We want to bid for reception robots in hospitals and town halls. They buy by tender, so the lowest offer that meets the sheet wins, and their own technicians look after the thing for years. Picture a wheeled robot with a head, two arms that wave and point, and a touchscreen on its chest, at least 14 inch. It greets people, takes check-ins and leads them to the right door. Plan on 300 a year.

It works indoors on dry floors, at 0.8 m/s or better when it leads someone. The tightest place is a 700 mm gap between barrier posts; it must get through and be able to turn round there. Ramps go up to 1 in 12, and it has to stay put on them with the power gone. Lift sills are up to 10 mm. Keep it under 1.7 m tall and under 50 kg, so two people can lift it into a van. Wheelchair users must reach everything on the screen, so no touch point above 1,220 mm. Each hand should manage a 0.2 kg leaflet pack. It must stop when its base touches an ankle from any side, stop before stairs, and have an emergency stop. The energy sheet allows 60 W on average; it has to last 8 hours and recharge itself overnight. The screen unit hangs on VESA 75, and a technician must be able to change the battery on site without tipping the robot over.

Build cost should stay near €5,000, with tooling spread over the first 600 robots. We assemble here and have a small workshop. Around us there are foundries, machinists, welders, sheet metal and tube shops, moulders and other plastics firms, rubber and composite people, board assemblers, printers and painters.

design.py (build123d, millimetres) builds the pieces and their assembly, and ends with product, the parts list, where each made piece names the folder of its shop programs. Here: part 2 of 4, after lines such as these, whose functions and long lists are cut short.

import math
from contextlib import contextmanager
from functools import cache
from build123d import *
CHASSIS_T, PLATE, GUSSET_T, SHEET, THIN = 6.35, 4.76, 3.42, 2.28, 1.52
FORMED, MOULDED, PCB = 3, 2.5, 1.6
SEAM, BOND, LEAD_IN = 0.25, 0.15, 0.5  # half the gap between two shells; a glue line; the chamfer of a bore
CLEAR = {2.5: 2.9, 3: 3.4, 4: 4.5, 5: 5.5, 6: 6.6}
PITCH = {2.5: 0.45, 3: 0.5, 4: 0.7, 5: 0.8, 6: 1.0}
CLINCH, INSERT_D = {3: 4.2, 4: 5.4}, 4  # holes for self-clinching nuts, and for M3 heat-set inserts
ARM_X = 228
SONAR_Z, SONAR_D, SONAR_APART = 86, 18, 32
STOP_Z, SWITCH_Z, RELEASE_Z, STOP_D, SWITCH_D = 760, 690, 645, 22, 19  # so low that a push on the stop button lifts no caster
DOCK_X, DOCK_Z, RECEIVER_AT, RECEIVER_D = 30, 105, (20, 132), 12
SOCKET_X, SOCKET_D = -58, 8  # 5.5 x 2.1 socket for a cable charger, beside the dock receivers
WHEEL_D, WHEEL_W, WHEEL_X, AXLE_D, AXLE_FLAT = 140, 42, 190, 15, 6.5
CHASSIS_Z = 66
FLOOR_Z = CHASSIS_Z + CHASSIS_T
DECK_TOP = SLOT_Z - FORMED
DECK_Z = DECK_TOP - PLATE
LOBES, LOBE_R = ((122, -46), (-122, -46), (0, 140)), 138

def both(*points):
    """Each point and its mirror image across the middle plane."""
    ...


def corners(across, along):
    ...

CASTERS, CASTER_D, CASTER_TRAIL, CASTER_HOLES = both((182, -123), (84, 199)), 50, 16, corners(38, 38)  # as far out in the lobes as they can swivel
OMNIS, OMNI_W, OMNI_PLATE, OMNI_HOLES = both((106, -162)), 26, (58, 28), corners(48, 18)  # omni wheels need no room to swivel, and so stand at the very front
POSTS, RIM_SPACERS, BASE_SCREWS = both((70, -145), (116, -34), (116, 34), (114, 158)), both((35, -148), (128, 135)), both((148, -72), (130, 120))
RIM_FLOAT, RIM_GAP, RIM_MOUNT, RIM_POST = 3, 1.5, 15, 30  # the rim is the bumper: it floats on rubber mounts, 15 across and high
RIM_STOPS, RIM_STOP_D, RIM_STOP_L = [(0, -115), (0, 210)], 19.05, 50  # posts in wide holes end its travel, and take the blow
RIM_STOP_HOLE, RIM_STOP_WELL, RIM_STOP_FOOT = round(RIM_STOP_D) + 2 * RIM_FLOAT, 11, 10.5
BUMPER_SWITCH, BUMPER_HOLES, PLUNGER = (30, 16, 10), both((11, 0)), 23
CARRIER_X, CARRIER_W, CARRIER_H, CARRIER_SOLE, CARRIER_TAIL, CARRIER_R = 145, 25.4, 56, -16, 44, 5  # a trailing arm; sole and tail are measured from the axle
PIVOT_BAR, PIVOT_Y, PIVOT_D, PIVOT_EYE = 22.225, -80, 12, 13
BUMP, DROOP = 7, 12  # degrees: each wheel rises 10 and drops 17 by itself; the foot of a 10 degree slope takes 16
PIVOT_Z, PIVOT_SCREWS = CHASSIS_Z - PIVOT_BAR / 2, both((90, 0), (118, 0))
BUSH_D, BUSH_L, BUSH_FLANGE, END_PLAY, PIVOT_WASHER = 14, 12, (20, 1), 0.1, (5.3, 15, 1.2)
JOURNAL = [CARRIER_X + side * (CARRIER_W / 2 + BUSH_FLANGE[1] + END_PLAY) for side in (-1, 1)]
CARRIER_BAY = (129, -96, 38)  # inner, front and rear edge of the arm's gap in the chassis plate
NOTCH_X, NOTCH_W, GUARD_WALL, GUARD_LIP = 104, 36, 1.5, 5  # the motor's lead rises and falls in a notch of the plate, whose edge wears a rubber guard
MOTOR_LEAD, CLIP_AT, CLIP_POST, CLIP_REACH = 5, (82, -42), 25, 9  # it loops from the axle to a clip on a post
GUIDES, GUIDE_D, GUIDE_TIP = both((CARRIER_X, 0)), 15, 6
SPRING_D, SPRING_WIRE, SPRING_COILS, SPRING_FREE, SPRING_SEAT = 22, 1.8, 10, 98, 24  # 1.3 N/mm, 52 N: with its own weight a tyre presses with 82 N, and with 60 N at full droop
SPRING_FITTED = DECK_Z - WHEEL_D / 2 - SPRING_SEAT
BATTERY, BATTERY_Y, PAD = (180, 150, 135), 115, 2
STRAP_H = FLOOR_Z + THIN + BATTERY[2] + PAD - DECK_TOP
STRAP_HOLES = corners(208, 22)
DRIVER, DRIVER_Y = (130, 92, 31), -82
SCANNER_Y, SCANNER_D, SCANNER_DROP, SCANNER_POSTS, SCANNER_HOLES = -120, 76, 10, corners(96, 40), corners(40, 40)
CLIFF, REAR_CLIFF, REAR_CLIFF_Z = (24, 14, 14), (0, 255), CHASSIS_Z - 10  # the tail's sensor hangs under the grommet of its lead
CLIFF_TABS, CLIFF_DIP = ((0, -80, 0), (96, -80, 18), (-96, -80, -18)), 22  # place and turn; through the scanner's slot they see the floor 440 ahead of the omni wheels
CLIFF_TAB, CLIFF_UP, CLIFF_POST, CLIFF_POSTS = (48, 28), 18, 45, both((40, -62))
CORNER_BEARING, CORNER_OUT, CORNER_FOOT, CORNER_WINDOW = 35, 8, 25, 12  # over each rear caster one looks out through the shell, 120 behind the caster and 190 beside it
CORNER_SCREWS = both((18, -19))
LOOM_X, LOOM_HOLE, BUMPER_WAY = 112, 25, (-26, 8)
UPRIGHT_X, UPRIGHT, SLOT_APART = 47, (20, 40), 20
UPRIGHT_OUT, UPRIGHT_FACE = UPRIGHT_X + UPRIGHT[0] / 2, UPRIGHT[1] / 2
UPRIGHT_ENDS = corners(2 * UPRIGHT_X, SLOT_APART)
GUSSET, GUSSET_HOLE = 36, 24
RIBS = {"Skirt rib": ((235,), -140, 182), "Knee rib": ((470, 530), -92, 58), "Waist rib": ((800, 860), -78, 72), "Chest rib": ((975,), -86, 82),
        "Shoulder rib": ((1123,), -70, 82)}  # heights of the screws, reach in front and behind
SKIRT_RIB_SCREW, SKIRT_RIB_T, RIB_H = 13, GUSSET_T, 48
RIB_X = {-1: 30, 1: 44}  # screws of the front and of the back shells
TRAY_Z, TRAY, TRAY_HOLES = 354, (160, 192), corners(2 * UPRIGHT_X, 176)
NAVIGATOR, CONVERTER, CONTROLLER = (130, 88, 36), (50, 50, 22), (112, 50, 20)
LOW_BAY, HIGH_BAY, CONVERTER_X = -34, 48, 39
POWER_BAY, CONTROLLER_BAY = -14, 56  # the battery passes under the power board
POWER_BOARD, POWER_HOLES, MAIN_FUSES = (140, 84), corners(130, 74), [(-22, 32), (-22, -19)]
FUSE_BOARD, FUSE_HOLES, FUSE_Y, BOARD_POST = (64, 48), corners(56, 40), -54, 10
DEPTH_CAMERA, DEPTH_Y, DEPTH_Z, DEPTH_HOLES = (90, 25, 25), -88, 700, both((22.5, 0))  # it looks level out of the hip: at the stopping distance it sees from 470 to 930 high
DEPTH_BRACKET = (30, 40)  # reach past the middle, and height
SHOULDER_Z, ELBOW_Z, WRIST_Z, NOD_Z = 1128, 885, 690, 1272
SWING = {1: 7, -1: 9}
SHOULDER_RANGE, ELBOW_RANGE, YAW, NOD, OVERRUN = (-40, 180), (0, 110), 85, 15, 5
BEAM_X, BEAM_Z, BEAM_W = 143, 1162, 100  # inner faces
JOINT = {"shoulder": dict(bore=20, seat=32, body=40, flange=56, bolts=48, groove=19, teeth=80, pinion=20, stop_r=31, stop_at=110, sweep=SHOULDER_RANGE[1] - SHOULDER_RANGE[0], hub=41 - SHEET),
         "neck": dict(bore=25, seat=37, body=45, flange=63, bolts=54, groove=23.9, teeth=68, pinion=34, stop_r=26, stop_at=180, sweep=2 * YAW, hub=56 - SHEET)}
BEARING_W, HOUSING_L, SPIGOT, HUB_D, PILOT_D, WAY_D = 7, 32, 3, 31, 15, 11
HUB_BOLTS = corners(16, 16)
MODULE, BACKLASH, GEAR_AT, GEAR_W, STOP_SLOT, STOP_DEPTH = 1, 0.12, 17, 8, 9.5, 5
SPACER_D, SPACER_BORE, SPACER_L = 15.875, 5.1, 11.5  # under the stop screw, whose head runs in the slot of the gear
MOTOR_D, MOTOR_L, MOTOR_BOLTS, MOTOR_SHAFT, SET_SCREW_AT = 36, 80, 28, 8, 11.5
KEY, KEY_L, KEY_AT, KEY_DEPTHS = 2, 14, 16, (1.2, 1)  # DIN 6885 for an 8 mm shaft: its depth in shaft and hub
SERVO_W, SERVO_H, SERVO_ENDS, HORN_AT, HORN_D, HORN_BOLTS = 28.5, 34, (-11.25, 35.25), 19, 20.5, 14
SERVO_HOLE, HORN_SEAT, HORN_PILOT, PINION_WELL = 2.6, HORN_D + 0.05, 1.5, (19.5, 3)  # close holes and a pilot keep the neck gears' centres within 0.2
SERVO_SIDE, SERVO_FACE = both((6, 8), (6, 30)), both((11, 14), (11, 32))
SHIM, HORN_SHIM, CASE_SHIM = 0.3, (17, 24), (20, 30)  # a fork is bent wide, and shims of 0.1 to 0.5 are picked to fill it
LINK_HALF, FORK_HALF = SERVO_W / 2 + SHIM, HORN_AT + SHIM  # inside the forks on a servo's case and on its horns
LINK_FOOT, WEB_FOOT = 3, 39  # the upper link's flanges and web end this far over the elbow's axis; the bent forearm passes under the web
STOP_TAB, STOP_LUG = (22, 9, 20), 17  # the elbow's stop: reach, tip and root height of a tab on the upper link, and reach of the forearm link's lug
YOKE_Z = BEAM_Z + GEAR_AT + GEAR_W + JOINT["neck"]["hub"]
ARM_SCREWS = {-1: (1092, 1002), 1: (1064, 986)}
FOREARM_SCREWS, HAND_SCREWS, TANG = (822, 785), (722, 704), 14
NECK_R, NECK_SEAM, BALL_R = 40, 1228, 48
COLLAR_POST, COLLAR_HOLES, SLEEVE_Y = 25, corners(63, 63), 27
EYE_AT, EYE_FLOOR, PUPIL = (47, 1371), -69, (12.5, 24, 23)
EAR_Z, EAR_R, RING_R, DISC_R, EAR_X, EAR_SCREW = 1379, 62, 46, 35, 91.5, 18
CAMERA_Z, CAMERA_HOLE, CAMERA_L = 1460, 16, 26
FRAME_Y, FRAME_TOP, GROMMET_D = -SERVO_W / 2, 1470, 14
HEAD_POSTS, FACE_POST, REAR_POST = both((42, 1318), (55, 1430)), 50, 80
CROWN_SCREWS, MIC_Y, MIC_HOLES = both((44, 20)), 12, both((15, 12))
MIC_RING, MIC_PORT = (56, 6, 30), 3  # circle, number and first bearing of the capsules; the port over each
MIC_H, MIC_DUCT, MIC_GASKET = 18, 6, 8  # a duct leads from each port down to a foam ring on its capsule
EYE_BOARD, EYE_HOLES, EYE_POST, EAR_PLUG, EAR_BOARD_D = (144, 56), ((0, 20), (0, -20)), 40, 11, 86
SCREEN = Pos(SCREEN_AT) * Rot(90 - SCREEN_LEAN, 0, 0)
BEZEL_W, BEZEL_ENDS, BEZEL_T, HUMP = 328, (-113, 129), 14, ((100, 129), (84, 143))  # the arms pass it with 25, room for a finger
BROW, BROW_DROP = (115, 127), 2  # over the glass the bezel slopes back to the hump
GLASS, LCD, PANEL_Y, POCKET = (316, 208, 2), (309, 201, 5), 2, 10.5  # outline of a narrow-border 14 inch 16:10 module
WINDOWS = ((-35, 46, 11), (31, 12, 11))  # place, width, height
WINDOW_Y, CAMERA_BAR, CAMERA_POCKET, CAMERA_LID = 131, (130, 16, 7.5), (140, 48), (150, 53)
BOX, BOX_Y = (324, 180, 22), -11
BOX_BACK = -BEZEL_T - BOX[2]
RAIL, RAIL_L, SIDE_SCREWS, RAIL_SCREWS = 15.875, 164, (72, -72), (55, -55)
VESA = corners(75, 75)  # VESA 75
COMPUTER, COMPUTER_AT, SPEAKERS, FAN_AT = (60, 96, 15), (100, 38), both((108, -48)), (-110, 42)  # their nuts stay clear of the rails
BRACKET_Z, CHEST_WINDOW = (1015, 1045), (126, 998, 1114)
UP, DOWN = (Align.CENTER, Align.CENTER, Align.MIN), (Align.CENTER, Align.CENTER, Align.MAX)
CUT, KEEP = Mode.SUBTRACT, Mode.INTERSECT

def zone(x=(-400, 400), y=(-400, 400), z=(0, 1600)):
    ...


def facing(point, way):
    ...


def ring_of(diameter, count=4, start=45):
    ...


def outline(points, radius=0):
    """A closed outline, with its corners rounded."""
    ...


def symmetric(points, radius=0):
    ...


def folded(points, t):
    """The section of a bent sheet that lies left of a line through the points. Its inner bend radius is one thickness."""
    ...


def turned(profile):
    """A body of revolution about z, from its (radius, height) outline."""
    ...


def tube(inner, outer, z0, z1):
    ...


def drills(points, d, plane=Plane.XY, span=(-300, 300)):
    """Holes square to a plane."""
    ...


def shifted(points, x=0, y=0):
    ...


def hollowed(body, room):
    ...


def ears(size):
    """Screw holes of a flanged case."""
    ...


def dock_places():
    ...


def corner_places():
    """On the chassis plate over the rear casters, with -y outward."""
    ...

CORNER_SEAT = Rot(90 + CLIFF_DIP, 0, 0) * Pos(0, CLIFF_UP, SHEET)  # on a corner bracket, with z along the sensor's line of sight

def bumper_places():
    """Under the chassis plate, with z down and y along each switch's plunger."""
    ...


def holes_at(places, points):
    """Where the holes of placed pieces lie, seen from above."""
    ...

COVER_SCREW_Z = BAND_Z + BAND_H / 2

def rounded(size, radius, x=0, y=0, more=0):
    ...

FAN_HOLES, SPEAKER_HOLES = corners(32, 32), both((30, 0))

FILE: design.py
def make_screen_box():
    (wide, high, deep), corner = BOX, 2 * THIN + 0.5
    with BuildPart() as part:
        extrude(Plane.XZ * folded([(-wide / 2, deep), (-wide / 2, 0), (wide / 2, 0), (wide / 2, deep)], THIN), high / 2 - corner, both=True)
        extrude(Plane.YZ * folded([(-high / 2, deep), (-high / 2, 0), (high / 2, 0), (high / 2, deep)], THIN), wide / 2 - corner, both=True)
        add(drills([(y, deep - RAIL / 2) for y in SIDE_SCREWS], CLEAR[3], Plane.YZ), mode=CUT)
        add(drills(VESA, CLEAR[4]) + drills([(0, 0)], 30), mode=CUT)
        for x, y in (*SPEAKERS, FAN_AT):  # grilles
            add(drills(shifted([(0, 0), *ring_of(15, 6, 0), *ring_of(30, 12, 0)], x, y), 5.2), mode=CUT)
        add(drills([(x, -72) for x in range(-72, 73, 9)], 5.2), mode=CUT)  # air inlet
        add(drills([*shifted(ears(COMPUTER), *COMPUTER_AT), *shifted(FAN_HOLES, *FAN_AT), *(hole for at in SPEAKERS for hole in shifted(SPEAKER_HOLES, *at))], CLEAR[3]), mode=CUT)
    return part.part


BOX_PLACE = SCREEN * Pos(0, BOX_Y, BOX_BACK)


def make_screen_bracket():
    """The left one of a pair. Its origin is the middle of the VESA face"""
    half, local = UPRIGHT_OUT + SHEET, lambda y, z: tuple(Plane(BOX_PLACE).to_local_coords(Vector(0, y, z)))[1:]
    with BuildPart() as part:
        extrude(Plane.XZ * folded([(half, -200), (half, 0), (VESA[0][0] - 10, 0)], SHEET), 100, both=True)
        cheek = [(-48, 1), (-48, -12), local(-UPRIGHT_FACE, BRACKET_Z[0] - 10), local(UPRIGHT_FACE, BRACKET_Z[0] - 10), local(UPRIGHT_FACE, BRACKET_Z[1] + 10), local(-UPRIGHT_FACE, BRACKET_Z[1] + 10), (48, -12), (48, 1)]
        extrude(Plane.YZ * outline(cheek), 100, both=True, mode=KEEP)
        add(drills([local(y, z) for y, z in both(*((SLOT_APART / 2, z) for z in BRACKET_Z))], CLEAR[4], Plane.YZ), mode=CUT)
        add(drills(VESA, CLINCH[4]), mode=CUT)
    return part.part


# ================================================================ base and column
def lead_notch(more=0):
    """The left notch of the chassis plate, open toward the wheel."""
    with BuildSketch() as sketch:
        SlotCenterPoint((CARRIER_X, 0), (NOTCH_X, 0), NOTCH_W + 2 * more)
    return sketch.sketch


def make_chassis_plate():
    inner, front, rear = CARRIER_BAY
    with BuildPart() as part:
        with BuildSketch():
            with Locations(*LOBES):
                Circle(LOBE_R)
            with Locations((0, 22)):
                Circle(190)
            with Locations((0, -157)):
                Rectangle(2 * LOBES[0][0], 40)
            with Locations(both((WHEEL_X + 34, 0))):
                RectangleRounded(120, WHEEL_D + 12, 3, mode=CUT)
            with Locations(both((inner + 75, (front + rear) / 2))):
                RectangleRounded(150, rear - front, 3, mode=CUT)
            for turn in (0, 180):
                add(lead_notch(), rotation=turn, mode=CUT)
        extrude(amount=CHASSIS_T)
        add(drills(POSTS + UPRIGHT_ENDS + shifted(PIVOT_SCREWS, y=PIVOT_Y), CLEAR[5]), mode=CUT)
        add(drills(holes_at(map(Pos, CASTERS), CASTER_HOLES) + holes_at(map(Pos, OMNIS), OMNI_HOLES), 4), mode=CUT)
        add(drills(RIM_SPACERS + shifted(STRAP_HOLES, y=BATTERY_Y), 4) + drills(RIM_STOPS, 6), mode=CUT)
        add(drills(shifted(ears(DRIVER), y=DRIVER_Y) + shifted(ears(CLIFF), *REAR_CLIFF) + both(CLIP_AT), 3), mode=CUT)
        add(drills(holes_at(corner_places(), CORNER_SCREWS) + holes_at(bumper_places(), BUMPER_HOLES), 3), mode=CUT)
        add(drills([REAR_CLIFF, BUMPER_WAY], GROMMET_D), mode=CUT)
    return part.part


def make_deck():
    bay = BATTERY[0] / 2 + 6
    with BuildPart() as part:
        with BuildSketch():
            add(symmetric([(84, -166), (162, -86), (162, 55), (126, 172), (bay, 172), (bay, BATTERY_Y - BATTERY[1] / 2 - 4)], 6))
            RectangleRounded(2 * UPRIGHT_OUT + 1, UPRIGHT[1] + 1, 1, mode=CUT)
            with Locations((0, SCANNER_Y)):
                Circle(SCANNER_D / 2 + 1.5, mode=CUT)
        extrude(amount=PLATE)
        add(drills(GUIDES + POSTS, CLEAR[5]) + drills(both((LOOM_X, 0)), LOOM_HOLE), mode=CUT)
        add(drills(BASE_SCREWS + CLIFF_POSTS + corners(2 * (UPRIGHT_OUT + GUSSET_HOLE), SLOT_APART) + shifted(STRAP_HOLES, y=BATTERY_Y), 4), mode=CUT)
        add(drills(shifted(ears(DRIVER), y=DRIVER_Y), 8), mode=CUT)  # the key's way to the wheel driver
        add(drills(shifted(SCANNER_POSTS, y=SCANNER_Y), 3), mode=CUT)
    return part.part


POST_L = DECK_Z - FLOOR_Z
AXLE_RISE = WHEEL_D / 2 - PIVOT_Z
GUIDE_L = DECK_Z - PIVOT_Z - (AXLE_RISE + SPRING_SEAT + (GUIDE_TIP / 2 - PIVOT_Y) * math.sin(math.radians(BUMP))) / math.cos(math.radians(BUMP))  # its tip stops the rising arm
TAIL_Z = (FLOOR_Z - PIVOT_Z + CARRIER_R + (CARRIER_TAIL - CARRIER_R - PIVOT_Y) * math.sin(math.radians(DROOP))) / math.cos(math.radians(DROOP)) - AXLE_RISE - CARRIER_R
TAIL_TOP = TAIL_Z + 12
GUIDE = [(0, -GUIDE_L), (GUIDE_TIP / 2, -GUIDE_L), (GUIDE_D / 2, -13), (GUIDE_D / 2, 0), (0, 0)]
PIVOT_END = [(0, JOURNAL[1]), (PIVOT_D / 2 - LEAD_IN, JOURNAL[1]), (PIVOT_D / 2 - 0.02, JOURNAL[1] - LEAD_IN), (PIVOT_D / 2 - 0.02, JOURNAL[0]), (0, JOURNAL[0])]


def tapped(points, d, plane, depth):
    """Blind tapped holes that go down from a plane, with the tap drill's run-out."""
    return drills(points, d, plane, (-depth, 0)) + drills(points, d - PITCH[d], plane, (-depth - 3 * PITCH[d], 0))


def tapped_ends(length, points=((0, 0),)):
    return tapped(points, 5, Plane.XY.offset(length), 14) + tapped(points, 5, Plane((0, 0, 0), x_dir=(1, 0, 0), z_dir=(0, 0, -1)), 14)


def make_guide():
    """It hangs from the deck inside the spring."""
    return hollowed(turned(GUIDE), tapped([(0, 0)], 5, Plane.XY, 14))


def make_deck_post():
    with BuildPart() as part:
        Cylinder(12.7 / 2, POST_L, align=UP)
        add(tapped_ends(POST_L), mode=CUT)
    return part.part


def make_rim_stop():
    """A cap screw at the bottom of its well draws its foot against the chassis plate."""
    with BuildPart() as part:
        Cylinder(RIM_STOP_D / 2, RIM_STOP_L, align=UP)
        add(drills([(0, 0)], CLEAR[6]) + drills([(0, 0)], RIM_STOP_WELL, span=(RIM_STOP_FOOT, RIM_STOP_L)), mode=CUT)
        chamfer(part.edges().group_by(Axis.Z)[-1], LEAD_IN)
    return part.part


CARRIER_SCREWS = both((6, 0))


def carrier_outline():
    """Its tail lands on the chassis plate when the wheel has dropped."""
    top, nose = CARRIER_H / 2, PIVOT_Y - PIVOT_EYE
    tail = [(26, TAIL_Z), (CARRIER_TAIL, TAIL_Z), (CARRIER_TAIL, TAIL_TOP), (20, TAIL_TOP), (16, top)]
    return Plane.YZ * outline([(nose, -top), (-72, -top), (-60, CARRIER_SOLE), (14, CARRIER_SOLE), *tail, (-22, top), (nose, -3)], CARRIER_R)


def make_wheel_carrier():
    """Its origin is on the axle."""
    with BuildPart() as part:
        extrude(carrier_outline(), CARRIER_W / 2, both=True)
        add(drills([(PIVOT_Y, -AXLE_RISE)], BUSH_D, Plane.YZ) + drills([(0, 0)], AXLE_D, Plane.YZ), mode=CUT)
        chamfer([e for e in part.edges().filter_by(GeomType.CIRCLE) if e.is_closed], LEAD_IN)
        add(drills([(0, 0)], SPRING_D + 1, span=(SPRING_SEAT, CARRIER_H)), mode=CUT)
        add(drills(CARRIER_SCREWS, 6, span=(-30, 0)), mode=CUT)
    return part.part


def make_pivot_bar():
    """A square bar across the chassis, with a journal for an arm at each end. It is drawn along z."""
    root, end = JOURNAL
    with BuildPart() as part:
        Box(PIVOT_BAR, PIVOT_BAR, root, align=UP)
        add(turned(PIVOT_END))
        add(tapped([(0, 0)], 5, Plane.XY.offset(end), 12), mode=CUT)
        mirror(about=Plane.XY)
        add(drills([(0, z) for z, _ in PIVOT_SCREWS], 5, Plane.YZ), mode=CUT)
    return part.part


def cliff_places():
    """On the tabs of the cliff bracket, with z along each sensor's line of sight."""
    return [Pos(x, y) * Rot(0, 0, turn) * Rot(90 + CLIFF_DIP, 0, 0) * Pos(0, CLIFF_UP) for x, y, turn in CLIFF_TABS]


def make_cliff_bracket():
    (wide, high), dip = CLIFF_TAB, math.radians(CLIFF_DIP)
    section = Plane.YZ * folded([(-high * math.sin(dip), high * math.cos(dip)), (0, 0), (24, 0)], SHEET)
    with BuildPart() as part:
        extrude(rounded((180, 16), 3, y=CLIFF_POSTS[0][1]), SHEET)
        for (x, y, turn), place in zip(CLIFF_TABS, cliff_places()):
            extrude(Pos(x, y) * Rot(0, 0, turn) * section, wide / 2, both=True)
            add(drills(ears(CLIFF), CLINCH[3], Plane(place), (-SHEET, 0)) + drills([(0, 0)], 10, Plane(place), (-SHEET, 0)), mode=CUT)
        add(drills(CLIFF_POSTS, CLEAR[4]), mode=CUT)
    return part.part


def make_corner_bracket():
    """It holds the cliff sensor over a rear caster. Its tab leans out over its foot."""
    (wide, high), dip, seat = CLIFF_TAB, math.radians(CLIFF_DIP), Plane(CORNER_SEAT)
    with BuildPart() as part:
        extrude(Plane.YZ * folded([(-CORNER_FOOT, 0), (0, 0), (-high * math.sin(dip), high * math.cos(dip))], SHEET), wide / 2, both=True)
        add(drills(ears(CLIFF), CLINCH[3], seat, (-SHEET, 0)) + drills([(0, 0)], 8, seat, (-SHEET, 0)), mode=CUT)
        add(drills(CORNER_SCREWS, CLEAR[3]), mode=CUT)
    return part.part


def make_depth_bracket():
    """An angle from the left upright to the back of the depth camera. Its origin is on the column's axis."""
    reach, high = DEPTH_BRACKET
    with BuildPart() as part:
        extrude(folded([(-reach, DEPTH_Y), (UPRIGHT_OUT + SHEET, DEPTH_Y), (UPRIGHT_OUT + SHEET, UPRIGHT_FACE)], SHEET), high / 2, both=True)
        add(drills(both((SLOT_APART / 2, 0)), CLEAR[4], Plane.YZ) + drills(DEPTH_HOLES, CLEAR[3], Plane.XZ), mode=CUT)
    return part.part


def make_spring():
    return tube(SPRING_D - 2 * SPRING_WIRE, SPRING_D, 0, SPRING_FITTED)


def make_battery_tray():
    half = BATTERY[1] / 2 + THIN + 1
    with BuildPart() as part:
        extrude(Plane.YZ * folded([(-half, 20), (-half, 0), (half, 0), (half, 20)], THIN), BATTERY[0] / 2, both=True)
        extrude(rounded((BATTERY[0] + 44, 40), 3), THIN)
        add(drills(STRAP_HOLES, CLEAR[4]), mode=CUT)
    return part.part


def make_battery_strap():
    half = BATTERY[0] / 2 + 1
    with BuildPart() as part:
        extrude(Plane.XZ * folded([(-half - 20, 0), (-half, 0), (-half, STRAP_H), (half, STRAP_H), (half, 0), (half + 20, 0)], THIN), 20, both=True)
        add(drills(STRAP_HOLES, CLEAR[4]), mode=CUT)
    return part.part


def make_scanner_plate():
    with BuildPart() as part:
        extrude(rounded((110, 56), 6), -SHEET)
        add(drills(SCANNER_POSTS + SCANNER_HOLES, CLEAR[3]), mode=CUT)
    return part.part


def upright_section():
    slot = symmetric([(3.1, 1), (3.1, -1.8), (5.5, -1.8), (5.5, -3.4), (2.6, -6.3)])  # 20 series, slot 6
    with BuildSketch() as sketch:
        RectangleRounded(*UPRIGHT, 1.5)
        with Locations(Pos(0, UPRIGHT_FACE), Pos(0, -UPRIGHT_FACE) * Rot(0, 0, 180), *(Pos(x, y) * Rot(0, 0, -math.copysign(90, x)) for x, y in corners(UPRIGHT[0], SLOT_APART))):
            add(slot, mode=CUT)
        add(symmetric([(2.6, -6.2), (8, -0.8), (8, 0.8), (2.6, 6.2)]), mode=CUT)
        with Locations((0, SLOT_APART / 2), (0, -SLOT_APART / 2)):
            Circle(2.1, mode=CUT)
    return sketch.sketch


def make_upright():
    length, ports = BEAM_Z - FLOOR_Z, [(0, SLOT_APART / 2), (0, -SLOT_APART / 2)]
    with BuildPart() as part:
        extrude(upright_section(), length)
        add(drills(ports, 5, span=(0, 14)) + drills(ports, 5, span=(length - 14, length)), mode=CUT)
    return part.part


def make_gusset():
    holes = both((SLOT_APART / 2, GUSSET_HOLE))
    with BuildPart() as part:
        extrude(Plane.XZ * folded([(0, GUSSET), (0, 0), (GUSSET, 0)], GUSSET_T), UPRIGHT_FACE, both=True)
        add(drills(holes, CLEAR[4], Plane.YZ) + drills([(x, y) for y, x in holes], CLEAR[4]), mode=CUT)
    return part.part


def make_rib(name):
    """Its origin is on the column's axis, at its middle height."""
    levels, front, back = RIBS[name]
    heights, out = [z - sum(levels) / len(levels) for z in levels], UPRIGHT_OUT + SHEET
    with BuildPart() as part:
        extrude(folded([(RIB_X[-1] - 8, front), (out, front), (out, back), (RIB_X[1] - 8, back)], SHEET), max(heights[-1] + 12, RIB_H / 2), both=True)
        add(drills(both((SLOT_APART / 2, 0)), CLEAR[4], Plane.YZ), mode=CUT)
        add(drills([(RIB_X[-1], z) for z in heights], CLEAR[4], Plane.XZ), mode=CUT)
        add(drills([(RIB_X[1], z) for z in heights], CLINCH[4], Plane.XZ, (-300, 0)), mode=CUT)
        if name == "Knee rib":
            add(drills(shifted(FUSE_HOLES, FUSE_Y), CLINCH[3], Plane.YZ), mode=CUT)
    return part.part


def make_skirt_rib(side):
    """The front (-1) or rear (1) rib of the skirt, each on one slot of an upright. The rear one comes off for the battery."""
    reach, out = RIBS["Skirt rib"][1 if side < 0 else 2], UPRIGHT_OUT + SKIRT_RIB_T
    with BuildPart() as part:
        extrude(folded([(out, side), (out, reach), (RIB_X[side] - 8, reach)][::side], SKIRT_RIB_T), SKIRT_RIB_SCREW + 8, both=True)
        add(drills([(side * SLOT_APART / 2, z) for z in (SKIRT_RIB_SCREW, -SKIRT_RIB_SCREW)], CLEAR[4], Plane.YZ), mode=CUT)
        add(drills([(RIB_X[side], 0)], CLEAR[4] if side < 0 else 4, Plane.XZ), mode=CUT)
    return part.part


PLATE_HOLES = {"Computer plate": shifted(ears(NAVIGATOR), y=LOW_BAY) + both(*shifted(ears(CONVERTER), CONVERTER_X, HIGH_BAY)),
               "Power plate": shifted(POWER_HOLES, y=POWER_BAY) + shifted(ears(CONTROLLER), y=CONTROLLER_BAY)}


def make_equipment_plate(name):
    with BuildPart() as part:
        extrude(rounded(TRAY, 6), SHEET)
        add(drills(TRAY_HOLES, CLEAR[4]) + drills(PLATE_HOLES[name], CLINCH[3]), mode=CUT)
    return part.part


def make_power_board():
    with BuildPart() as part:
        extrude(rounded(POWER_BOARD, 3), PCB)
        add(drills(POWER_HOLES, 3.2) + drills(MAIN_FUSES, 2.4), mode=CUT)  # screws, and the pegs of two fuse holders
    return part.part


def make_fuse_board():
    with BuildPart() as part:
        extrude(rounded(FUSE_BOARD, 3), PCB)
        add(drills(FUSE_HOLES, 3.2), mode=CUT)
    return part.part


def make_eye_board():
    with BuildPart() as part:
        extrude(rounded(EYE_BOARD, 14), PCB)
        add(drills(EYE_HOLES, 3.2), mode=CUT)
    return part.part


def make_ear_board():
    with BuildPart() as part:
        Cylinder(EAR_BOARD_D / 2, PCB, align=UP)
        add(drills(both((EAR_SCREW, 0)), 3.2), mode=CUT)
    return part.part


DOCK_CONTACT = [(0, -11), (1.9, -11), (2.5, -10.4), (2.5, 0), (10, 0), (10, 5), (9, 6), (0, 6)]


def make_dock_contact():
    return turned(DOCK_CONTACT)


# ================================================================ joints
# A geared joint is drawn along z from the beam's inner face, with its pinion toward +x.
JOINT_PLANES = {1: Plane((BEAM_X, 0, SHOULDER_Z), (0, 0, -1), (1, 0, 0)), -1: Plane((-BEAM_X, 0, SHOULDER_Z), (0, 0, -1), (-1, 0, 0)), 0: Plane((0, 0, BEAM_Z), (0, 1, 0), (0, 0, 1))}


def centres(kind):
    return MODULE * (JOINT[kind]["teeth"] + JOINT[kind]["pinion"]) / 2


def stop_screw_at(kind, side):
    return ring_of(2 * JOINT[kind]["stop_r"], 1, JOINT[kind]["stop_at"] * (side or 1))


def make_shoulder_beam():
    low, through = SHOULDER_Z - centres("shoulder") - 24, (-1, PLATE + 1)
    with BuildPart() as part:
        extrude(Plane.XZ * folded([(-BEAM_X, low), (-BEAM_X, BEAM_Z), (BEAM_X, BEAM_Z), (BEAM_X, low)], PLATE), BEAM_W / 2, both=True)
        extrude(Plane.YZ.offset(-200) * symmetric([(MOTOR_D / 2 + 2, low), (BEAM_W / 2, SHOULDER_Z - 6), (BEAM_W / 2, NECK_SEAM)]), 400, mode=KEEP)
        extrude(Plane.XY.offset(BEAM_Z) * rounded((80, 70), 5, y=35), PLATE)  # carries the yaw servo
        for side, plane in JOINT_PLANES.items():
            kind = "shoulder" if side else "neck"
            add(drills([(0, 0)], JOINT[kind]["seat"] + 4.2, plane, through) + drills(ring_of(JOINT[kind]["bolts"]), CLEAR[4], plane, through), mode=CUT)
            add(drills([(centres(kind), 0)], 22.2 if side else PINION[kind]["hub"] + 1, plane, through) + drills(stop_screw_at(kind, side), 5, plane, through), mode=CUT)
            add(drills(shifted(ring_of(MOTOR_BOLTS) if side else SERVO_FACE, centres(kind)), CLEAR[3] if side else SERVO_HOLE, plane, through), mode=CUT)
        add(drills(UPRIGHT_ENDS, CLEAR[5], Plane.XY.offset(BEAM_Z)) + drills(COLLAR_HOLES, 3, Plane.XY.offset(BEAM_Z)), mode=CUT)
    return part.part


def housing_profile(kind):
    seat, body, flange = (JOINT[kind][size] / 2 for size in ("seat", "body", "flange"))
    end, bore = -HOUSING_L, seat - 0.01  # N7 for 6804 or 6805
    return [(seat + 0.5, end), (body - 0.5, end), (body, end + 0.5), (body, -7), (flange, -7), (flange, 0), (seat + 2, 0), (seat + 2, SPIGOT - 0.5), (seat + 1.5, SPIGOT), (seat + 0.5, SPIGOT),
            (bore, SPIGOT - 0.5), (bore, SPIGOT - BEARING_W), (seat - 1.5, SPIGOT - BEARING_W), (seat - 1.5, end + BEARING_W), (bore, end + BEARING_W), (bore, end + 0.5)]


def make_housing(kind):
    return hollowed(turned(housing_profile(kind)), drills(ring_of(JOINT[kind]["bolts"]), 4))


SHAFT_END, CLIP_GROOVE = -HOUSING_L - 11, (-HOUSING_L - END_PLAY - 1.3, -HOUSING_L - END_PLAY)  # DIN 471


def shaft_profile(kind):
    journal, pilot, way = JOINT[kind]["bore"] / 2 - 0.01, PILOT_D / 2 - 0.02, WAY_D / 2  # it slides into the inner rings, and retaining compound holds them
    return [(way, SHAFT_END), (journal - 0.6, SHAFT_END), (journal, SHAFT_END + 1), (journal, SPIGOT), (journal + 1.7, SPIGOT), (journal + 1.7, SPIGOT + 1), (HUB_D / 2, SPIGOT + 1),
            (HUB_D / 2, GEAR_AT), (pilot, GEAR_AT), (pilot, GEAR_AT + SPIGOT - 0.5), (pilot - 0.5, GEAR_AT + SPIGOT), (way, GEAR_AT + SPIGOT)]


def make_shaft(kind):
    with BuildPart() as part:
        add(turned(shaft_profile(kind)))
        add(tube(JOINT[kind]["groove"], HUB_D, *CLIP_GROOVE), mode=CUT)
        add(tapped(HUB_BOLTS, 4, Plane.XY.offset(GEAR_AT), 8), mode=CUT)
    return part.part


def hub_profile(kind):
    pilot, way, length = PILOT_D / 2 - 0.02, WAY_D / 2, JOINT[kind]["hub"]
    return [(way, -SPIGOT), (pilot - 0.5, -SPIGOT), (pilot, 0.5 - SPIGOT), (pilot, 0), (HUB_D / 2, 0), (HUB_D / 2, length - 0.5), (HUB_D / 2 - 0.5, length), (way, length)]


def make_hub(kind):
    return hollowed(turned(hub_profile(kind)), drills(HUB_BOLTS, CLEAR[4]))


def gear_outline(teeth):
    """Involute teeth of 20 degrees, one of them on +x."""
    pitch = MODULE * teeth / 2
    base, root, tip = pitch * math.cos(math.radians(20)), pitch - 1.25 * MODULE, pitch + MODULE
    involute = lambda r: math.tan(a := math.acos(min(base / r, 1))) - a
    half = lambda r: (math.pi * MODULE / 2 - BACKLASH) / (2 * pitch) + involute(pitch) - involute(r)
    at = lambda r, k, side: (r * math.cos(a := 2 * math.pi * k / teeth + side * half(r)), r * math.sin(a))
    start, edges = max(base, root), []
    for k in range(teeth):
        for side in (-1, 1):
            edges.append(Edge.make_three_point_arc(at(start, k, side), at(pitch, k, side), at(tip, k, side)))
            if start > root:
                edges.append(Edge.make_line(at(root, k, side), at(start, k, side)))
        edges += [Edge.make_line(at(tip, k, -1), at(tip, k, 1)), Edge.make_line(at(root, k, 1), at(root, k + 1, -1))]
    return Face(Wire(edges))


def gear_profile(kind):
    tip, bore = MODULE * (JOINT[kind]["teeth"] / 2 + 1), PILOT_D / 2
    return [(bore + LEAD_IN, 0), (tip, 0), (tip, GEAR_W), (bore + LEAD_IN, GEAR_W), (bore, GEAR_W - LEAD_IN), (bore, LEAD_IN)]


def stop_slot(kind):
    sweep = JOINT[kind]["sweep"] + 2 * OVERRUN
    with BuildSketch() as sketch:
        with BuildLine(mode=Mode.PRIVATE):
            path = CenterArc((0, 0), JOINT[kind]["stop_r"], -sweep / 2, sweep)
        SlotArc(path, STOP_SLOT)
    return sketch.sketch


def make_stop_spacer():
    return tube(SPACER_BORE, SPACER_D, 0, SPACER_L)


def make_gear(kind):
    with BuildPart() as part:
        extrude(gear_outline(JOINT[kind]["teeth"]), GEAR_W, dir=(0, 0, 1))
        add(drills([(0, 0)], PILOT_D), mode=CUT)
        chamfer([e for e in part.edges().filter_by(GeomType.CIRCLE) if e.is_closed], LEAD_IN)
        add(drills(HUB_BOLTS, CLEAR[4]), mode=CUT)
        extrude(stop_slot(kind), STOP_DEPTH, dir=(0, 0, 1), mode=CUT)
    return part.part


PINION = {"shoulder": dict(hub=16, foot=7, bore=MOTOR_SHAFT), "neck": dict(hub=24, foot=HORN_AT - SERVO_H / 2 - HORN_PILOT, bore=8)}
PINION_TEETH = (GEAR_AT - 1, GEAR_AT + GEAR_W + 1)


def make_pinion(kind):
    size, (low, top) = PINION[kind], PINION_TEETH
    with BuildPart() as part:
        extrude(Plane.XY.offset(low) * gear_outline(JOINT[kind]["pinion"]), top - low, dir=(0, 0, 1))
        add(drills([(0, 0)], size["hub"], span=(size["foot"], low)))
        add(drills([(0, 0)], size["bore"]), mode=CUT)
        if kind == "neck":  # its foot is centred on the rim of the servo's horn
            add(drills([(0, 0)], HORN_SEAT, span=(0, size["foot"] + HORN_PILOT)) + drills([(0, 0)], PINION_WELL[0], span=(top - PINION_WELL[1], top)), mode=CUT)
            add(drills(ring_of(HORN_BOLTS), CLEAR[2.5]), mode=CUT)
        chamfer(part.faces().sort_by(Axis.Z)[0].inner_wires()[0].edges(), LEAD_IN)
        if kind == "shoulder":  # the key carries the torque; the set screw holds it along the shaft
            add(zone((0, MOTOR_SHAFT / 2 + KEY_DEPTHS[1]), (-KEY / 2, KEY / 2)), mode=CUT)
            add(drills([(0, SET_SCREW_AT)], 4, Plane.YZ, (-20, 0)), mode=CUT)
    return part.part

@cache
def make_upper_link():
    """A channel from the shoulder's hub down to both sides of the elbow servo. The tab on its rear flange stops the forearm."""
    web, half, edge, top = ARM_X - HORN_AT - SHEET, LINK_HALF + SHEET, ARM_X + 11, SHOULDER_Z + 15
    foot, web_foot, (reach, tip, root) = ELBOW_Z + LINK_FOOT, ELBOW_Z + WEB_FOOT, STOP_TAB
    with BuildPart() as part:
        extrude(Plane.XY.offset(ELBOW_Z) * folded([(edge, half), (web, half), (web, -half), (edge, -half)], SHEET), top - ELBOW_Z)
        flange = [(web, top), (web, web_foot), (ARM_X - 11, web_foot), (ARM_X - 11, foot), (edge, foot), (edge, top - 16), (edge - 14, top)]
        extrude(Plane.XZ * outline(flange), 30, both=True, mode=KEEP)
        tab = [(edge, foot), (ARM_X + reach, foot), (ARM_X + reach, ELBOW_Z + tip), (edge, ELBOW_Z + root)]
        extrude(Plane.XZ.offset(-half) * outline(tab), SHEET)
        add(drills(shifted(HUB_BOLTS, y=SHOULDER_Z), CLEAR[4], Plane.YZ) + drills([(0, SHOULDER_Z)], WAY_D, Plane.YZ), mode=CUT)
        add(drills(shifted(SERVO_SIDE, ARM_X, ELBOW_Z), CLEAR[2.5], Plane.XZ) + drills([(ARM_X, COVER_SCREW_Z)], CLINCH[3], Plane.XZ), mode=CUT)
        add(drills([(ARM_X, z) for z in ARM_SCREWS[-1]], CLEAR[3], Plane.XZ, (0, 30)), mode=CUT)
        add(drills([(ARM_X, z) for z in ARM_SCREWS[-1]], 9, Plane.XZ, (-30, 0)), mode=CUT)  # the driver's way to the front screws
        add(drills([(ARM_X, z) for z in ARM_SCREWS[1]], CLINCH[3], Plane.XZ, (-30, 0)), mode=CUT)
    return part.part


def make_forearm_link():
    """Its origin is on the elbow's axis. Just past the straight arm, the lug of its outer ear meets the upper link."""
    half, deep, end = FORK_HALF + SHEET, 21, FOREARM_SCREWS[1] - 8 - ELBOW_Z
    with BuildPart() as part:
        extrude(Plane.XY.offset(-52) * folded([(half, -deep), (half, SHEET / 2), (-half, SHEET / 2), (-half, -deep)], SHEET), end + 52)
        extrude(Plane.YZ.offset(-30) * outline([(-deep - 1, end + 36), (5 - deep, end), (-deep - 1, end)]), 60, mode=CUT)
        for x in (FORK_HALF, -half):
            with BuildSketch(Plane.YZ.offset(x)):
                Circle(11)
                add(outline([(-11, 0), (-deep, -40), (-deep, -52), (-5, -52), (-5, -48), (2, -42), (11, 0)]))
                add(outline([(0, LINK_FOOT), (STOP_LUG, LINK_FOOT), (STOP_LUG, -LINK_FOOT), (0, -30)]), rotation=-OVERRUN)
            extrude(amount=SHEET)
        add(drills(ring_of(HORN_BOLTS), CLEAR[2.5], Plane.YZ) + drills([(0, z - ELBOW_Z) for z in FOREARM_SCREWS], CLEAR[3], Plane.XZ), mode=CUT)
    return part.part


def make_case_shim():
    with BuildPart() as part:
        extrude(rounded(CASE_SHIM, 2, y=(SERVO_SIDE[0][1] + SERVO_SIDE[-1][1]) / 2), SHIM)
        add(drills(SERVO_SIDE, CLEAR[2.5]), mode=CUT)
    return part.part


def make_neck_yoke():
    half, axis = FORK_HALF + SHEET, NOD_Z - YOKE_Z
    with BuildPart() as part:
        extrude(Plane.XZ * folded([(-half, axis + 12), (-half, 0), (half, 0), (half, axis + 12)], SHEET), 12, both=True)
        fillet(part.edges().filter_by(Axis.X).group_by(Axis.Z)[-1], 10)
        extrude(rounded((28, 2 * SLEEVE_Y + 12), 4), SHEET)
        add(drills(HUB_BOLTS, CLEAR[4]) + drills([(0, 0)], WAY_D) + drills([(0, SLEEVE_Y), (0, -SLEEVE_Y)], CLINCH[3]), mode=CUT)
        add(drills(shifted(ring_of(HORN_BOLTS), y=axis), CLEAR[2.5], Plane.YZ), mode=CUT)
    return part.part


def make_head_frame():
    front = FRAME_Y - SHEET
    with BuildPart() as part:
        extrude(Plane.XZ.offset(-FRAME_Y) * symmetric([(16, NOD_Z + 3), (16, NOD_Z + 24), (50, 1312), (72, 1345), (72, 1420), (62, 1440), (52, 1446)]), SHEET)
        extrude(Plane.XY.offset(EAR_Z) * folded([(-EAR_X, 14), (-EAR_X, front), (EAR_X, front), (EAR_X, 14)], SHEET), EAR_SCREW + 7, both=True)
        extrude(Plane.YZ * folded([(30, FRAME_TOP), (front, FRAME_TOP), (front, EAR_Z)], SHEET), 52, both=True)
        add(drills(shifted(SERVO_SIDE, y=NOD_Z), CLEAR[2.5], Plane.XZ) + drills(HEAD_POSTS, CLEAR[3], Plane.XZ) + drills(shifted(EYE_HOLES, y=EYE_AT[1]), CLINCH[3], Plane.XZ), mode=CUT)
        add(drills([(0, EYE_AT[1]), (0, 1428)], 24, Plane.XZ) + drills([(0, EAR_Z)], GROMMET_D, Plane.YZ), mode=CUT)  # cable ways
        add(drills([(0, EAR_Z + EAR_SCREW), (0, EAR_Z - EAR_SCREW)], CLEAR[3], Plane.YZ), mode=CUT)
        add(drills(CROWN_SCREWS + MIC_HOLES, CLEAR[3], Plane.XY.offset(FRAME_TOP), (-5, 5)) + drills([(0, MIC_Y)], 12, Plane.XY.offset(FRAME_TOP), (-5, 5)), mode=CUT)
    return part.part


# ================================================================ bought parts
HEADS = {"ISO4762": {2.5: (4.5, 2.5, 2), 3: (5.5, 3, 2.5), 4: (7, 4, 3), 5: (8.5, 5, 4), 6: (10, 6, 5)}, "ISO7380": {3: (5.7, 1.65, 2), 4: (7.6, 2.2, 2.5), 5: (9.5, 2.75, 3)},
         "TAPPING": {2.9: (5.5, 2.4, 2), 3.9: (7.4, 3.2, 2.5)}}  # across, high, key


def make_screw(name):
    standard, size = name.split()
    d, length = map(float, size.lstrip("M").split("x"))
    r = d / 2
    if standard == "ISO4026":
        high, key, profile = 0, r, [(0, -length), (0.77 * r, -length), (r, 0.24 * r - length), (r, 0), (0, 0)]
    else:
        across, high, key = HEADS[standard][d]
        tip = [(0.2 * r, -length), (r, 0.8 * d - length)] if standard == "TAPPING" else [(0.77 * r, -length), (r, 0.24 * r - length)]
        head = {"ISO4762": [(1, 0.9), (0.9, 1)], "ISO7380": [(1, 0.15), (0.9, 0.4), (0.45, 1)], "TAPPING": [(1, 0.57), (0.65, 1)]}[standard]
        profile = [(0, -length), *tip, (r, 0), (across / 2, 0), *((u * across / 2, v * high) for u, v in head), (0, high)]
    with BuildPart() as part:
        add(turned(profile))
        with BuildSketch(Plane.XY.offset(high)):
            RegularPolygon(key / 2, 6, major_radius=False)
        extrude(amount=-0.55 * (high or d), mode=CUT)
    return part.part


NUTS, TERMINAL_T, TERMINAL_END = {3: (5.5, 2.4), 5: (8, 2.5)}, 0.8, (0, -16, 2)


def make_nut(d):
    across, high = NUTS[d]
    with BuildPart() as part:
        with BuildSketch():
            RegularPolygon(across / 2, 6, major_radius=False)
            Circle(d / 2, mode=CUT)
        extrude(amount=high)
        if d == 3:  # nylon insert
            add(turned([(d / 2, high), (2.6, high), (2.2, 4), (d / 2, 4)]))
    return part.part


def make_clinch_nut(d):
    across, high = {3: (6.3, 1.5), 4: (7.9, 2)}[d]
    return turned([(d / 2, -0.9), (CLINCH[d] / 2, -0.9), (CLINCH[d] / 2, 0), (across / 2, 0), (across / 2, high), (d / 2, high)])


def make_ring_terminal():
    with BuildPart() as part:
        with BuildSketch():
            Circle(4.5)
            Rectangle(3.6, 9, align=(Align.CENTER, Align.MAX))
            Circle(2.65, mode=CUT)
        extrude(amount=TERMINAL_T)
        add(drills([(0, TERMINAL_END[2])], 4.4, Plane.XZ, (7, -TERMINAL_END[1])))
    return part.part


def make_liner(kind):
    """A flanged sleeve that keeps the cables off the bore of a joint."""
    r, top = WAY_D / 2 + 0.1, GEAR_AT + GEAR_W + JOINT[kind]["hub"] + SHEET
    return turned([(r - 0.5, SHAFT_END), (r, SHAFT_END), (r, top), (r + 1.5, top), (r + 1.5, top + 0.6), (r - 0.5, top + 0.6)])


def make_grommet(hole, sheet):
    r = hole / 2
    return turned([(r - 1.5, 1.5), (r + 1.2, 1.5), (r + 1.2, 0), (r, 0), (r, -sheet), (r + 0.6, -sheet), (r - 0.5, -sheet - 2), (r - 1.5, -sheet - 2)])


def make_bush():
    bore, seat, (flange, thick) = PIVOT_D / 2 + 0.02, BUSH_D / 2 + 0.02, BUSH_FLANGE  # the bore is drawn as pressed in
    return turned([(bore, thick - BUSH_L), (seat, thick - BUSH_L), (seat, 0), (flange / 2, 0), (flange / 2, thick), (bore, thick)])


STUD = 6


def make_standoff(d, length):
    with BuildPart() as part:
        with BuildSketch():
            RegularPolygon({3: 5.5, 4: 7}[d] / 2, 6, major_radius=False)
        extrude(amount=length)
        Cylinder(d / 2, STUD, align=DOWN)
        add(drills([(0, 0)], d, span=(length - 8, length)), mode=CUT)
    return part.part


def make_slot_nut():
    with BuildPart() as part:
        extrude(Plane.XZ * symmetric([(2.9, -0.6), (2.9, -1.8), (5.2, -1.8), (5.2, -3.3), (3.3, -5.2)]), 5, both=True)
        add(drills([(0, 0)], 4), mode=CUT)
    return part.part


def make_bearing_ring(kind, outer):
    bore, seat = JOINT[kind]["bore"] / 2, JOINT[kind]["seat"] / 2
    race, fit, edge = (bore + 1.95, seat, -0.3) if outer else (bore + 1.9, bore, 0.3)
    return turned([(race, 0), (fit + edge, 0), (fit, 0.3), (fit, BEARING_W - 0.3), (fit + edge, BEARING_W), (race, BEARING_W)])


def make_circlip(kind):
    with BuildPart() as part:
        add(tube(JOINT[kind]["groove"], JOINT[kind]["bore"] + 3.6, -1.2, 0))
        add(zone((0, 30), (-1.5, 1.5), (-2, 2)), mode=CUT)
    return part.part


def make_encoder_ring(kind):
    return tube(JOINT[kind]["bore"] + 0.12, JOINT[kind]["bore"] + 10, SHAFT_END + 2, SHAFT_END + 7)


def make_encoder_cap(kind):
    body, ring = JOINT[kind]["body"] / 2 + 0.08, JOINT[kind]["bore"] / 2 + 5.5
    return turned([(8, SHAFT_END - 3), (body + 1.5, SHAFT_END - 3), (body + 1.5, 8 - HOUSING_L), (body, 8 - HOUSING_L), (body, -HOUSING_L), (body - 2, -HOUSING_L), (body - 2, SHAFT_END + 8),
                   (ring, SHAFT_END + 8), (ring, SHAFT_END - 1), (8, SHAFT_END - 1)])


def make_gearmotor():
    with BuildPart() as part:
        add(turned([(0, -MOTOR_L), (MOTOR_D / 2 - 1, -MOTOR_L), (MOTOR_D / 2 - 0.3, 1 - MOTOR_L), (MOTOR_D / 2 - 0.3, -36), (MOTOR_D / 2, -36), (MOTOR_D / 2, 0), (11, 0), (11, 2), (0, 2)]))
        add(drills([(0, 0)], MOTOR_SHAFT + 0.06, span=(-16, 3)) + drills(ring_of(MOTOR_BOLTS), 3, span=(-7, 0)), mode=CUT)
    return part.part


def make_key():
    """It is drawn where it lies in the gear motor's shaft."""
    with BuildPart() as part:
        with BuildSketch(Plane.YZ.offset(MOTOR_SHAFT / 2 - KEY_DEPTHS[0])):
            with Locations((0, KEY_AT)):
                SlotOverall(KEY_L, KEY, rotation=90)
        extrude(amount=KEY)
    return part.part


def make_gearmotor_shaft():
    with BuildPart() as part:
        add(drills([(0, 0)], MOTOR_SHAFT - 0.02, span=(-16, 25)))
        chamfer(part.edges().sort_by(Axis.Z)[-1], LEAD_IN)
        add(make_key(), mode=CUT)
    return part.part


def make_servo():
    with BuildPart() as part:
        extrude(rounded((SERVO_W, SERVO_ENDS[1] - SERVO_ENDS[0]), 2, y=sum(SERVO_ENDS) / 2), SERVO_H / 2, both=True)
        add(drills([(0, 0)], 8.06) + drills([(0, 0)], 21, span=(13, 20)) + drills([(0, 0)], 21, span=(-20, -13)), mode=CUT)
        for span in ((SERVO_W / 2 - 5, 20), (-20, 5 - SERVO_W / 2)):
            add(drills([(y, z) for z, y in SERVO_SIDE], 2.5, Plane.YZ, span), mode=CUT)
        add(drills(SERVO_FACE, 2.5, span=(SERVO_H / 2 - 6, 20)), mode=CUT)
    return part.part


def make_servo_horn():
    r = HORN_D / 2
    with BuildPart() as part:
        add(turned([(0, -HORN_AT), (r, -HORN_AT), (r, -13.05), (4, -13.05), (4, 13.05), (r, 13.05), (r, HORN_AT), (0, HORN_AT)]))
        add(drills(ring_of(HORN_BOLTS), 2.5), mode=CUT)
    return part.part


def make_hub_wheel():
    with BuildPart() as part:
        Cylinder(WHEEL_D / 2, WHEEL_W)
        fillet(part.edges().filter_by(GeomType.CIRCLE), 10)
        add([tube(40, 104, z, z + 3) for z in (WHEEL_W / 2 - 3, -WHEEL_W / 2)], mode=CUT)
        add(drills([(0, 0)], 20.06, span=(-30, 15)) + drills([(0, 0)], 107, span=(-13, 13)), mode=CUT)
    return part.part


def make_hub_axle():
    shoulder = CARRIER_X + CARRIER_W / 2 - WHEEL_X
    with BuildPart() as part:
        add(turned([(0, shoulder - CARRIER_W), (AXLE_D / 2 - 0.8, shoulder - CARRIER_W), (AXLE_D / 2 - 0.02, shoulder - CARRIER_W + 0.8), (AXLE_D / 2 - 0.02, shoulder), (10, shoulder),
                    (10, -12.95), (53, -12.95), (53, 12.95), (10, 12.95), (10, 15), (0, 15)]))
        add(zone((AXLE_FLAT, 20), z=(-80, shoulder)), mode=CUT)
    return part.part


def make_caster_plate():
    with BuildPart() as part:
        extrude(rounded((50, 50), 5), -2)
        add(drills([(0, 0)], 32, span=(-7, -2)) + drills([(0, 0)], 10, span=(-13, -7)) + drills([(0, 0)], 15, span=(-14.5, -12.1)))
        add(drills(CASTER_HOLES, CLEAR[4]), mode=CUT)
    return part.part


CASTER_AXLE = (CASTER_TRAIL, CASTER_D / 2 - CHASSIS_Z)


def make_caster_fork():
    y, z = CASTER_AXLE
    with BuildPart() as part:
        extrude(Plane.YZ * outline([(-16, -7.05), (-16, -14), (y - 7, z - 7), (y + 8, z - 7), (y + 2, -7.05)]), 13, both=True)
        add(zone((-10.5, 10.5), z=(-80, -12.05)) + drills([(0, 0)], 10.06)[0], mode=CUT)
        add(drills([CASTER_AXLE], 6, Plane.YZ, (-14, 14)))
    return part.part


def make_caster_wheel():
    with BuildPart() as part:
        Cylinder(CASTER_D / 2, 20.6)
        fillet(part.edges().filter_by(GeomType.CIRCLE), 4)
        Hole(3.03)
    return part.part


def make_omni_fork():
    drop, half = CASTER_AXLE[1], OMNI_W / 2 + 0.2
    with BuildPart() as part:
        extrude(rounded(OMNI_PLATE, 4), -2)
        extrude(Plane.YZ * symmetric([(OMNI_PLATE[1] / 2, -2), (7, drop - 6)]), half + 2, both=True)
        add(zone((-half, half), z=(-80, -2)) + drills(OMNI_HOLES, CLEAR[4]), mode=CUT)
        add(drills([(0, drop)], 6, Plane.YZ, (-half - 2, half + 2)))
    return part.part


def make_omni_wheel():
    roller = OMNI_W / 4 - 0.5
    with BuildPart() as part:
        Cylinder(CASTER_D / 2 - roller - 2, OMNI_W)
        with Locations((0, 0, OMNI_W / 4), (0, 0, -OMNI_W / 4)):
            Torus(CASTER_D / 2 - roller, roller)
        Hole(3.03)
    return part.part


def make_edge_guard():
    """A rubber channel, bent round the notch of the chassis plate."""
    with BuildPart() as part:
        extrude(Plane.XY.offset(-GUARD_WALL) * (lead_notch(GUARD_LIP) - lead_notch(-GUARD_WALL)), CHASSIS_T + 2 * GUARD_WALL)
        extrude(lead_notch(GUARD_LIP + 1) - lead_notch(), CHASSIS_T, mode=CUT)
        add(zone((0, CARRIER_BAY[0]), z=(-10, 10)), mode=KEEP)
    return part.part


CLIP_T = 1.2
CLIP_EYE = (CLIP_REACH, CLIP_T + MOTOR_LEAD / 2)


def make_cable_clip():
    with BuildPart() as part:
        extrude(rounded((CLIP_REACH + 5, 8), 1, x=(CLIP_REACH - 3) / 2), CLIP_T)
        add(drills([CLIP_EYE], MOTOR_LEAD + 2, Plane.XZ, (-4, 4)))
        add(drills([CLIP_EYE], MOTOR_LEAD, Plane.XZ) + drills([(0, 0)], CLEAR[3]), mode=CUT)
    return part.part


def make_rim_mount():
    return turned([(0, -STUD), (2, -STUD), (2, 0), (RIM_MOUNT / 2, 0), (RIM_MOUNT / 2, RIM_MOUNT), (2, RIM_MOUNT), (2, RIM_MOUNT - STUD), (0, RIM_MOUNT - STUD)])


def make_bumper_switch():
    with BuildPart() as part:
        extrude(rounded(BUMPER_SWITCH, 2), BUMPER_SWITCH[2])
        add(drills([(0, BUMPER_SWITCH[2] / 2)], 8, Plane.XZ, (8 - PLUNGER, 0)) + drills([(0, BUMPER_SWITCH[2] / 2)], 4, Plane.XZ, (-PLUNGER, 0)))
        fillet(part.edges().sort_by(Axis.Y)[-1], 1.5)
        add(drills(BUMPER_HOLES, 3.2), mode=CUT)
    return part.part


def make_charge_socket():
    return turned([(0, -13), (3.25, -13), (3.25, -8), (SOCKET_D / 2, -8), (SOCKET_D / 2, 0), (5, 0), (5, 2), (2.9, 2), (2.9, -7.5), (0, -7.5)])


def make_depth_camera():
    with BuildPart() as part:
        extrude(rounded(DEPTH_CAMERA, 11), DEPTH_CAMERA[2])
        add(drills(both((11, 0), (32, 0)), 9, span=(DEPTH_CAMERA[2] - 0.5, DEPTH_CAMERA[2])) + drills(DEPTH_HOLES, 3, span=(0, 5)), mode=CUT)
    return part.part


def make_case(size):
    """A cased unit with a flange at each end."""
    with BuildPart() as part:
        extrude(rounded(size, 2), size[2])
        extrude(rounded((size[0] + 22, size[1]), 2), 3)
        add(drills(ears(size), CLEAR[3]), mode=CUT)
    return part.part


def make_block(size, radius):
    with BuildPart() as part:
        Box(*size, align=UP)
        fillet(part.edges(), radius)
    return part.part


def make_battery():
    with BuildPart() as part:
        add(make_block(BATTERY, 4))
        for side in (1, -1):  # finger grips
            extrude(Plane.YZ.offset(side * BATTERY[0] / 2) * rounded((90, 22), 8, y=BATTERY[2] - 22), 12, both=True, mode=CUT)
    return part.part


def make_dock_receiver():
    r = RECEIVER_D / 2
    return turned([(0, -13), (r - 1, -13), (r - 0.1, -11), (r - 0.1, 0.3), (r + 2, 0.3), (r + 1.5, 2), (r - 2, 4), (0, 4.5)])


def make_scanner():
    r = SCANNER_D / 2
    return hollowed(turned([(0, 0), (r, 0), (r, 20), (r - 2, 21), (r - 2, 39), (r - 5, 42), (0, 42)]), drills(SCANNER_HOLES, 3, span=(0, 6)))


def make_sonar():
    """Its face lies at the bottom of a dish, inside a thin lip."""
    return turned([(0, -13), (SONAR_D / 2 - 1, -13), (SONAR_D / 2 - 0.1, -11), (SONAR_D / 2 - 0.1, 0.4), (11.5, 0.4), (11, 1), (10, 1), (6.5, -2.5), (6, -2.5), (5, -1.5), (0, -1.2)])


def make_stop_button():
    return turned([(0, -38), (STOP_D / 2, -38), (STOP_D / 2, 0), (14.5, 0), (14.5, 8), (9, 9), (9, 15), (20, 16), (20, 22), (14, 27), (0, 28)])


def make_power_switch():
    return turned([(0, -30), (SWITCH_D / 2, -30), (SWITCH_D / 2, 0), (11, 0), (10, 2), (7, 2), (7, 3), (0, 3)])


def make_panel_nut(d):
    with BuildPart() as part:
        with BuildSketch():
            RegularPolygon(d / 2 + 2.5, 6, major_radius=False)
            Circle(d / 2, mode=CUT)
        extrude(amount=4)
    return part.part


def make_touch_panel():
    with BuildPart() as part:
        extrude(rounded(GLASS, 5), -GLASS[2])
        extrude(Plane.XY.offset(-GLASS[2]) * rounded(LCD, 1), -LCD[2])
    return part.part


def make_camera_bar():
    with BuildPart() as part:
        extrude(rounded(CAMERA_BAR, 3), CAMERA_BAR[2])
        for x, *size in WINDOWS:
            extrude(rounded(size, 3.4, x, more=-0.3), BEZEL_T - BROW_DROP - 2.2)
    return part.part


def make_speaker():
    with BuildPart() as part:
        with BuildSketch():
            Circle(25)
            SlotOverall(70, 10)
        extrude(amount=3)
        add(turned([(0, 3), (24, 3), (15, 10), (15, 17), (0, 17)]))
        add(turned([(0, 0), (22, 0), (8, 6), (0, 6)]), mode=CUT)
        add(drills(SPEAKER_HOLES, CLEAR[3]), mode=CUT)
    return part.part


def make_fan():
    with BuildPart() as part:
        extrude(rounded((40, 40), 3), 10)
        add(tube(18, 38, 0, 10), mode=CUT)
        with PolarLocations(14, 4):
            Box(12, 2, 2, align=UP)
        add(drills(FAN_HOLES, CLEAR[3]), mode=CUT)
    return part.part


def make_head_camera():
    with BuildPart() as part:
        add(turned([(0, -CAMERA_L), (5.9, -CAMERA_L), (5.9, 0.5), (3, 0.5), (2.5, 0), (0, 0)]))
        extrude(Plane.XY.offset(-CAMERA_L) * rounded((20, 20), 2), 8)
    return part.part


def make_microphone_array():
    with BuildPart() as part:
        add(turned([(0, 0), (22, 0), (22, 9), (32, 9), (32, 14), (0, 14)]))
        add(drills(ring_of(*MIC_RING), 6, span=(14, MIC_H)))
        add(drills(shifted(MIC_HOLES, y=-MIC_Y), 3, span=(0, 6)), mode=CUT)
    return part.part


# ================================================================ assembly, in the order of the line
PLACES, BODIES, STEPS, JOINS = {}, {"frame": []}, [[]], []
X, Y, Z = Vector(1, 0, 0), Vector(0, 1, 0), Vector(0, 0, 1)
SIDES = {1: "left", -1: "right"}


def copy_of(piece, place, body):
    PLACES.setdefault(piece, []).append(place)
    BODIES.setdefault(body, []).append(f"{piece}-{len(PLACES[piece])}")
    return BODIES[body][-1]


def step(copies, way, travel):
    STEPS[-1].append({"put": copies, "from": [round(v, 5) for v in way], "travel": travel} if STEPS[-1] else {"put": copies})


def fit(piece, places, body="frame", way=None, travel=60, join=None):
    """Puts copies in, each along its own z unless a way is given."""
    names, batches = [], {}
    for place in places if isinstance(places, list) else [places]:
        names.append(copy_of(piece, place, body))
        batches.setdefault(tuple(round(v, 5) for v in (Plane(place).z_dir if way is None else way)), []).append(names[-1])
    for direction, batch in batches.items():
        step(batch, direction, travel)
    JOINS.extend([name, *join] for name in names if join)
    return names[0]


def fit_unit(parts, way, travel=60):
    names = [copy_of(*part) for part in parts]
    step(names, way, travel)
    return names


@contextmanager
def bench(group, way, travel):
    """A group that is built aside, and then put in as one."""
    STEPS.append([])
    yield
    steps = STEPS.pop()
    STEPS[-1].append({"group": group, "steps": steps})
    step(["@" + group], way, travel)


def on(place, points, z=0.0):
    return [place * Pos(x, y, z) for x, y in points]


def under(place, points, z=0.0):
    return [place * Pos(x, y, z) * Rot(180, 0, 0) for x, y in points]


ORIGIN, CLIFF_PLACE, DEPTH_PLACE = Location(), Pos(0, 0, DECK_TOP + CLIFF_POST), Plane((0, DEPTH_Y, DEPTH_Z), X, -Y).location


def fit_sheet(piece, place, d, nuts, way, body="frame"):
    """A sheet piece whose clinch nuts are pressed in first."""
    with bench(f"{piece.lower()} {len(PLACES.get(piece, ())) + 1}", way, 60):
        sheet = fit(piece, place, body)
        fit(f"M{d} clinch nut", [place * nut for nut in nuts], body, travel=6, join=(sheet, "press"))


def dock_stack(depth):
    """Places on the studs of the dock contacts, inside the shell. The terminals point outward."""
    return [place * Pos(0, 0, -FORMED - 0.1 - depth) * Rot(180, 0, -90 * side) for side, place in zip(SIDES, dock_places())]


def outer_slots(levels, out=0.0):
    return [Plane((side * (UPRIGHT_OUT + out), y, z), Y, X * side).location for z in levels for side in SIDES for y in (SLOT_APART / 2, -SLOT_APART / 2)]


def tray_place(side):
    return Plane((0, side * UPRIGHT_FACE, TRAY_Z), X * -side, Y * side).location


def fuse_place(side):
    """On the inner face of a knee rib: the servo rail's board on the left, the computers' on the right."""
    return Plane((side * UPRIGHT_OUT, FUSE_Y, rib_level("Knee rib")), Y * -side, X * -side).location


def rib_level(name):
    return sum(RIBS[name][0]) / len(RIBS[name][0])


def swung(side):
    return Pos(0, 0, SHOULDER_Z) * Rot(-SWING[side], 0, 0) * Pos(0, 0, -SHOULDER_Z)


def build_suspension():
    fit("Pivot bar", Plane((0, PIVOT_Y, PIVOT_Z), Z, X).location, way=-Z)
    fit("M5x16 screw", on(ORIGIN, shifted(PIVOT_SCREWS, y=PIVOT_Y), FLOOR_Z))
    for side, name in SIDES.items():
        with bench(f"{name} drive", X * side, 200):
            at, hub = Pos(side * CARRIER_X, 0, WHEEL_D / 2), Plane((side * WHEEL_X, 0, WHEEL_D / 2), -Z, X * side).location
            carrier = fit("Wheel carrier", at, f"{name} carrier")
            fit("Pivot bush", [at * facing((k * CARRIER_W / 2, PIVOT_Y, -AXLE_RISE), X * k) for k in SIDES], f"{name} carrier", join=(carrier, "press"))
            fit_unit([("Hub motor stator", hub, f"{name} carrier"), ("Hub motor wheel", hub, f"{name} wheel")], X * side)
            fit("M6x10 set screw", under(at, CARRIER_SCREWS, -AXLE_FLAT - 10), f"{name} carrier")
        end = facing((side * JOURNAL[1], PIVOT_Y, PIVOT_Z), X * side)
        fit("Pivot washer", end)
        fit("M5x10 screw", end * Pos(0, 0, PIVOT_WASHER[2]))
        post = Pos(side * CLIP_AT[0], CLIP_AT[1], FLOOR_Z) * Rot(0, 0, 90 - 90 * side)
        fit("M3x25 standoff", post)
        fit("Cable clip", post * Pos(0, 0, CLIP_POST))
        fit("M3x6 screw", post * Pos(0, 0, CLIP_POST + CLIP_T))
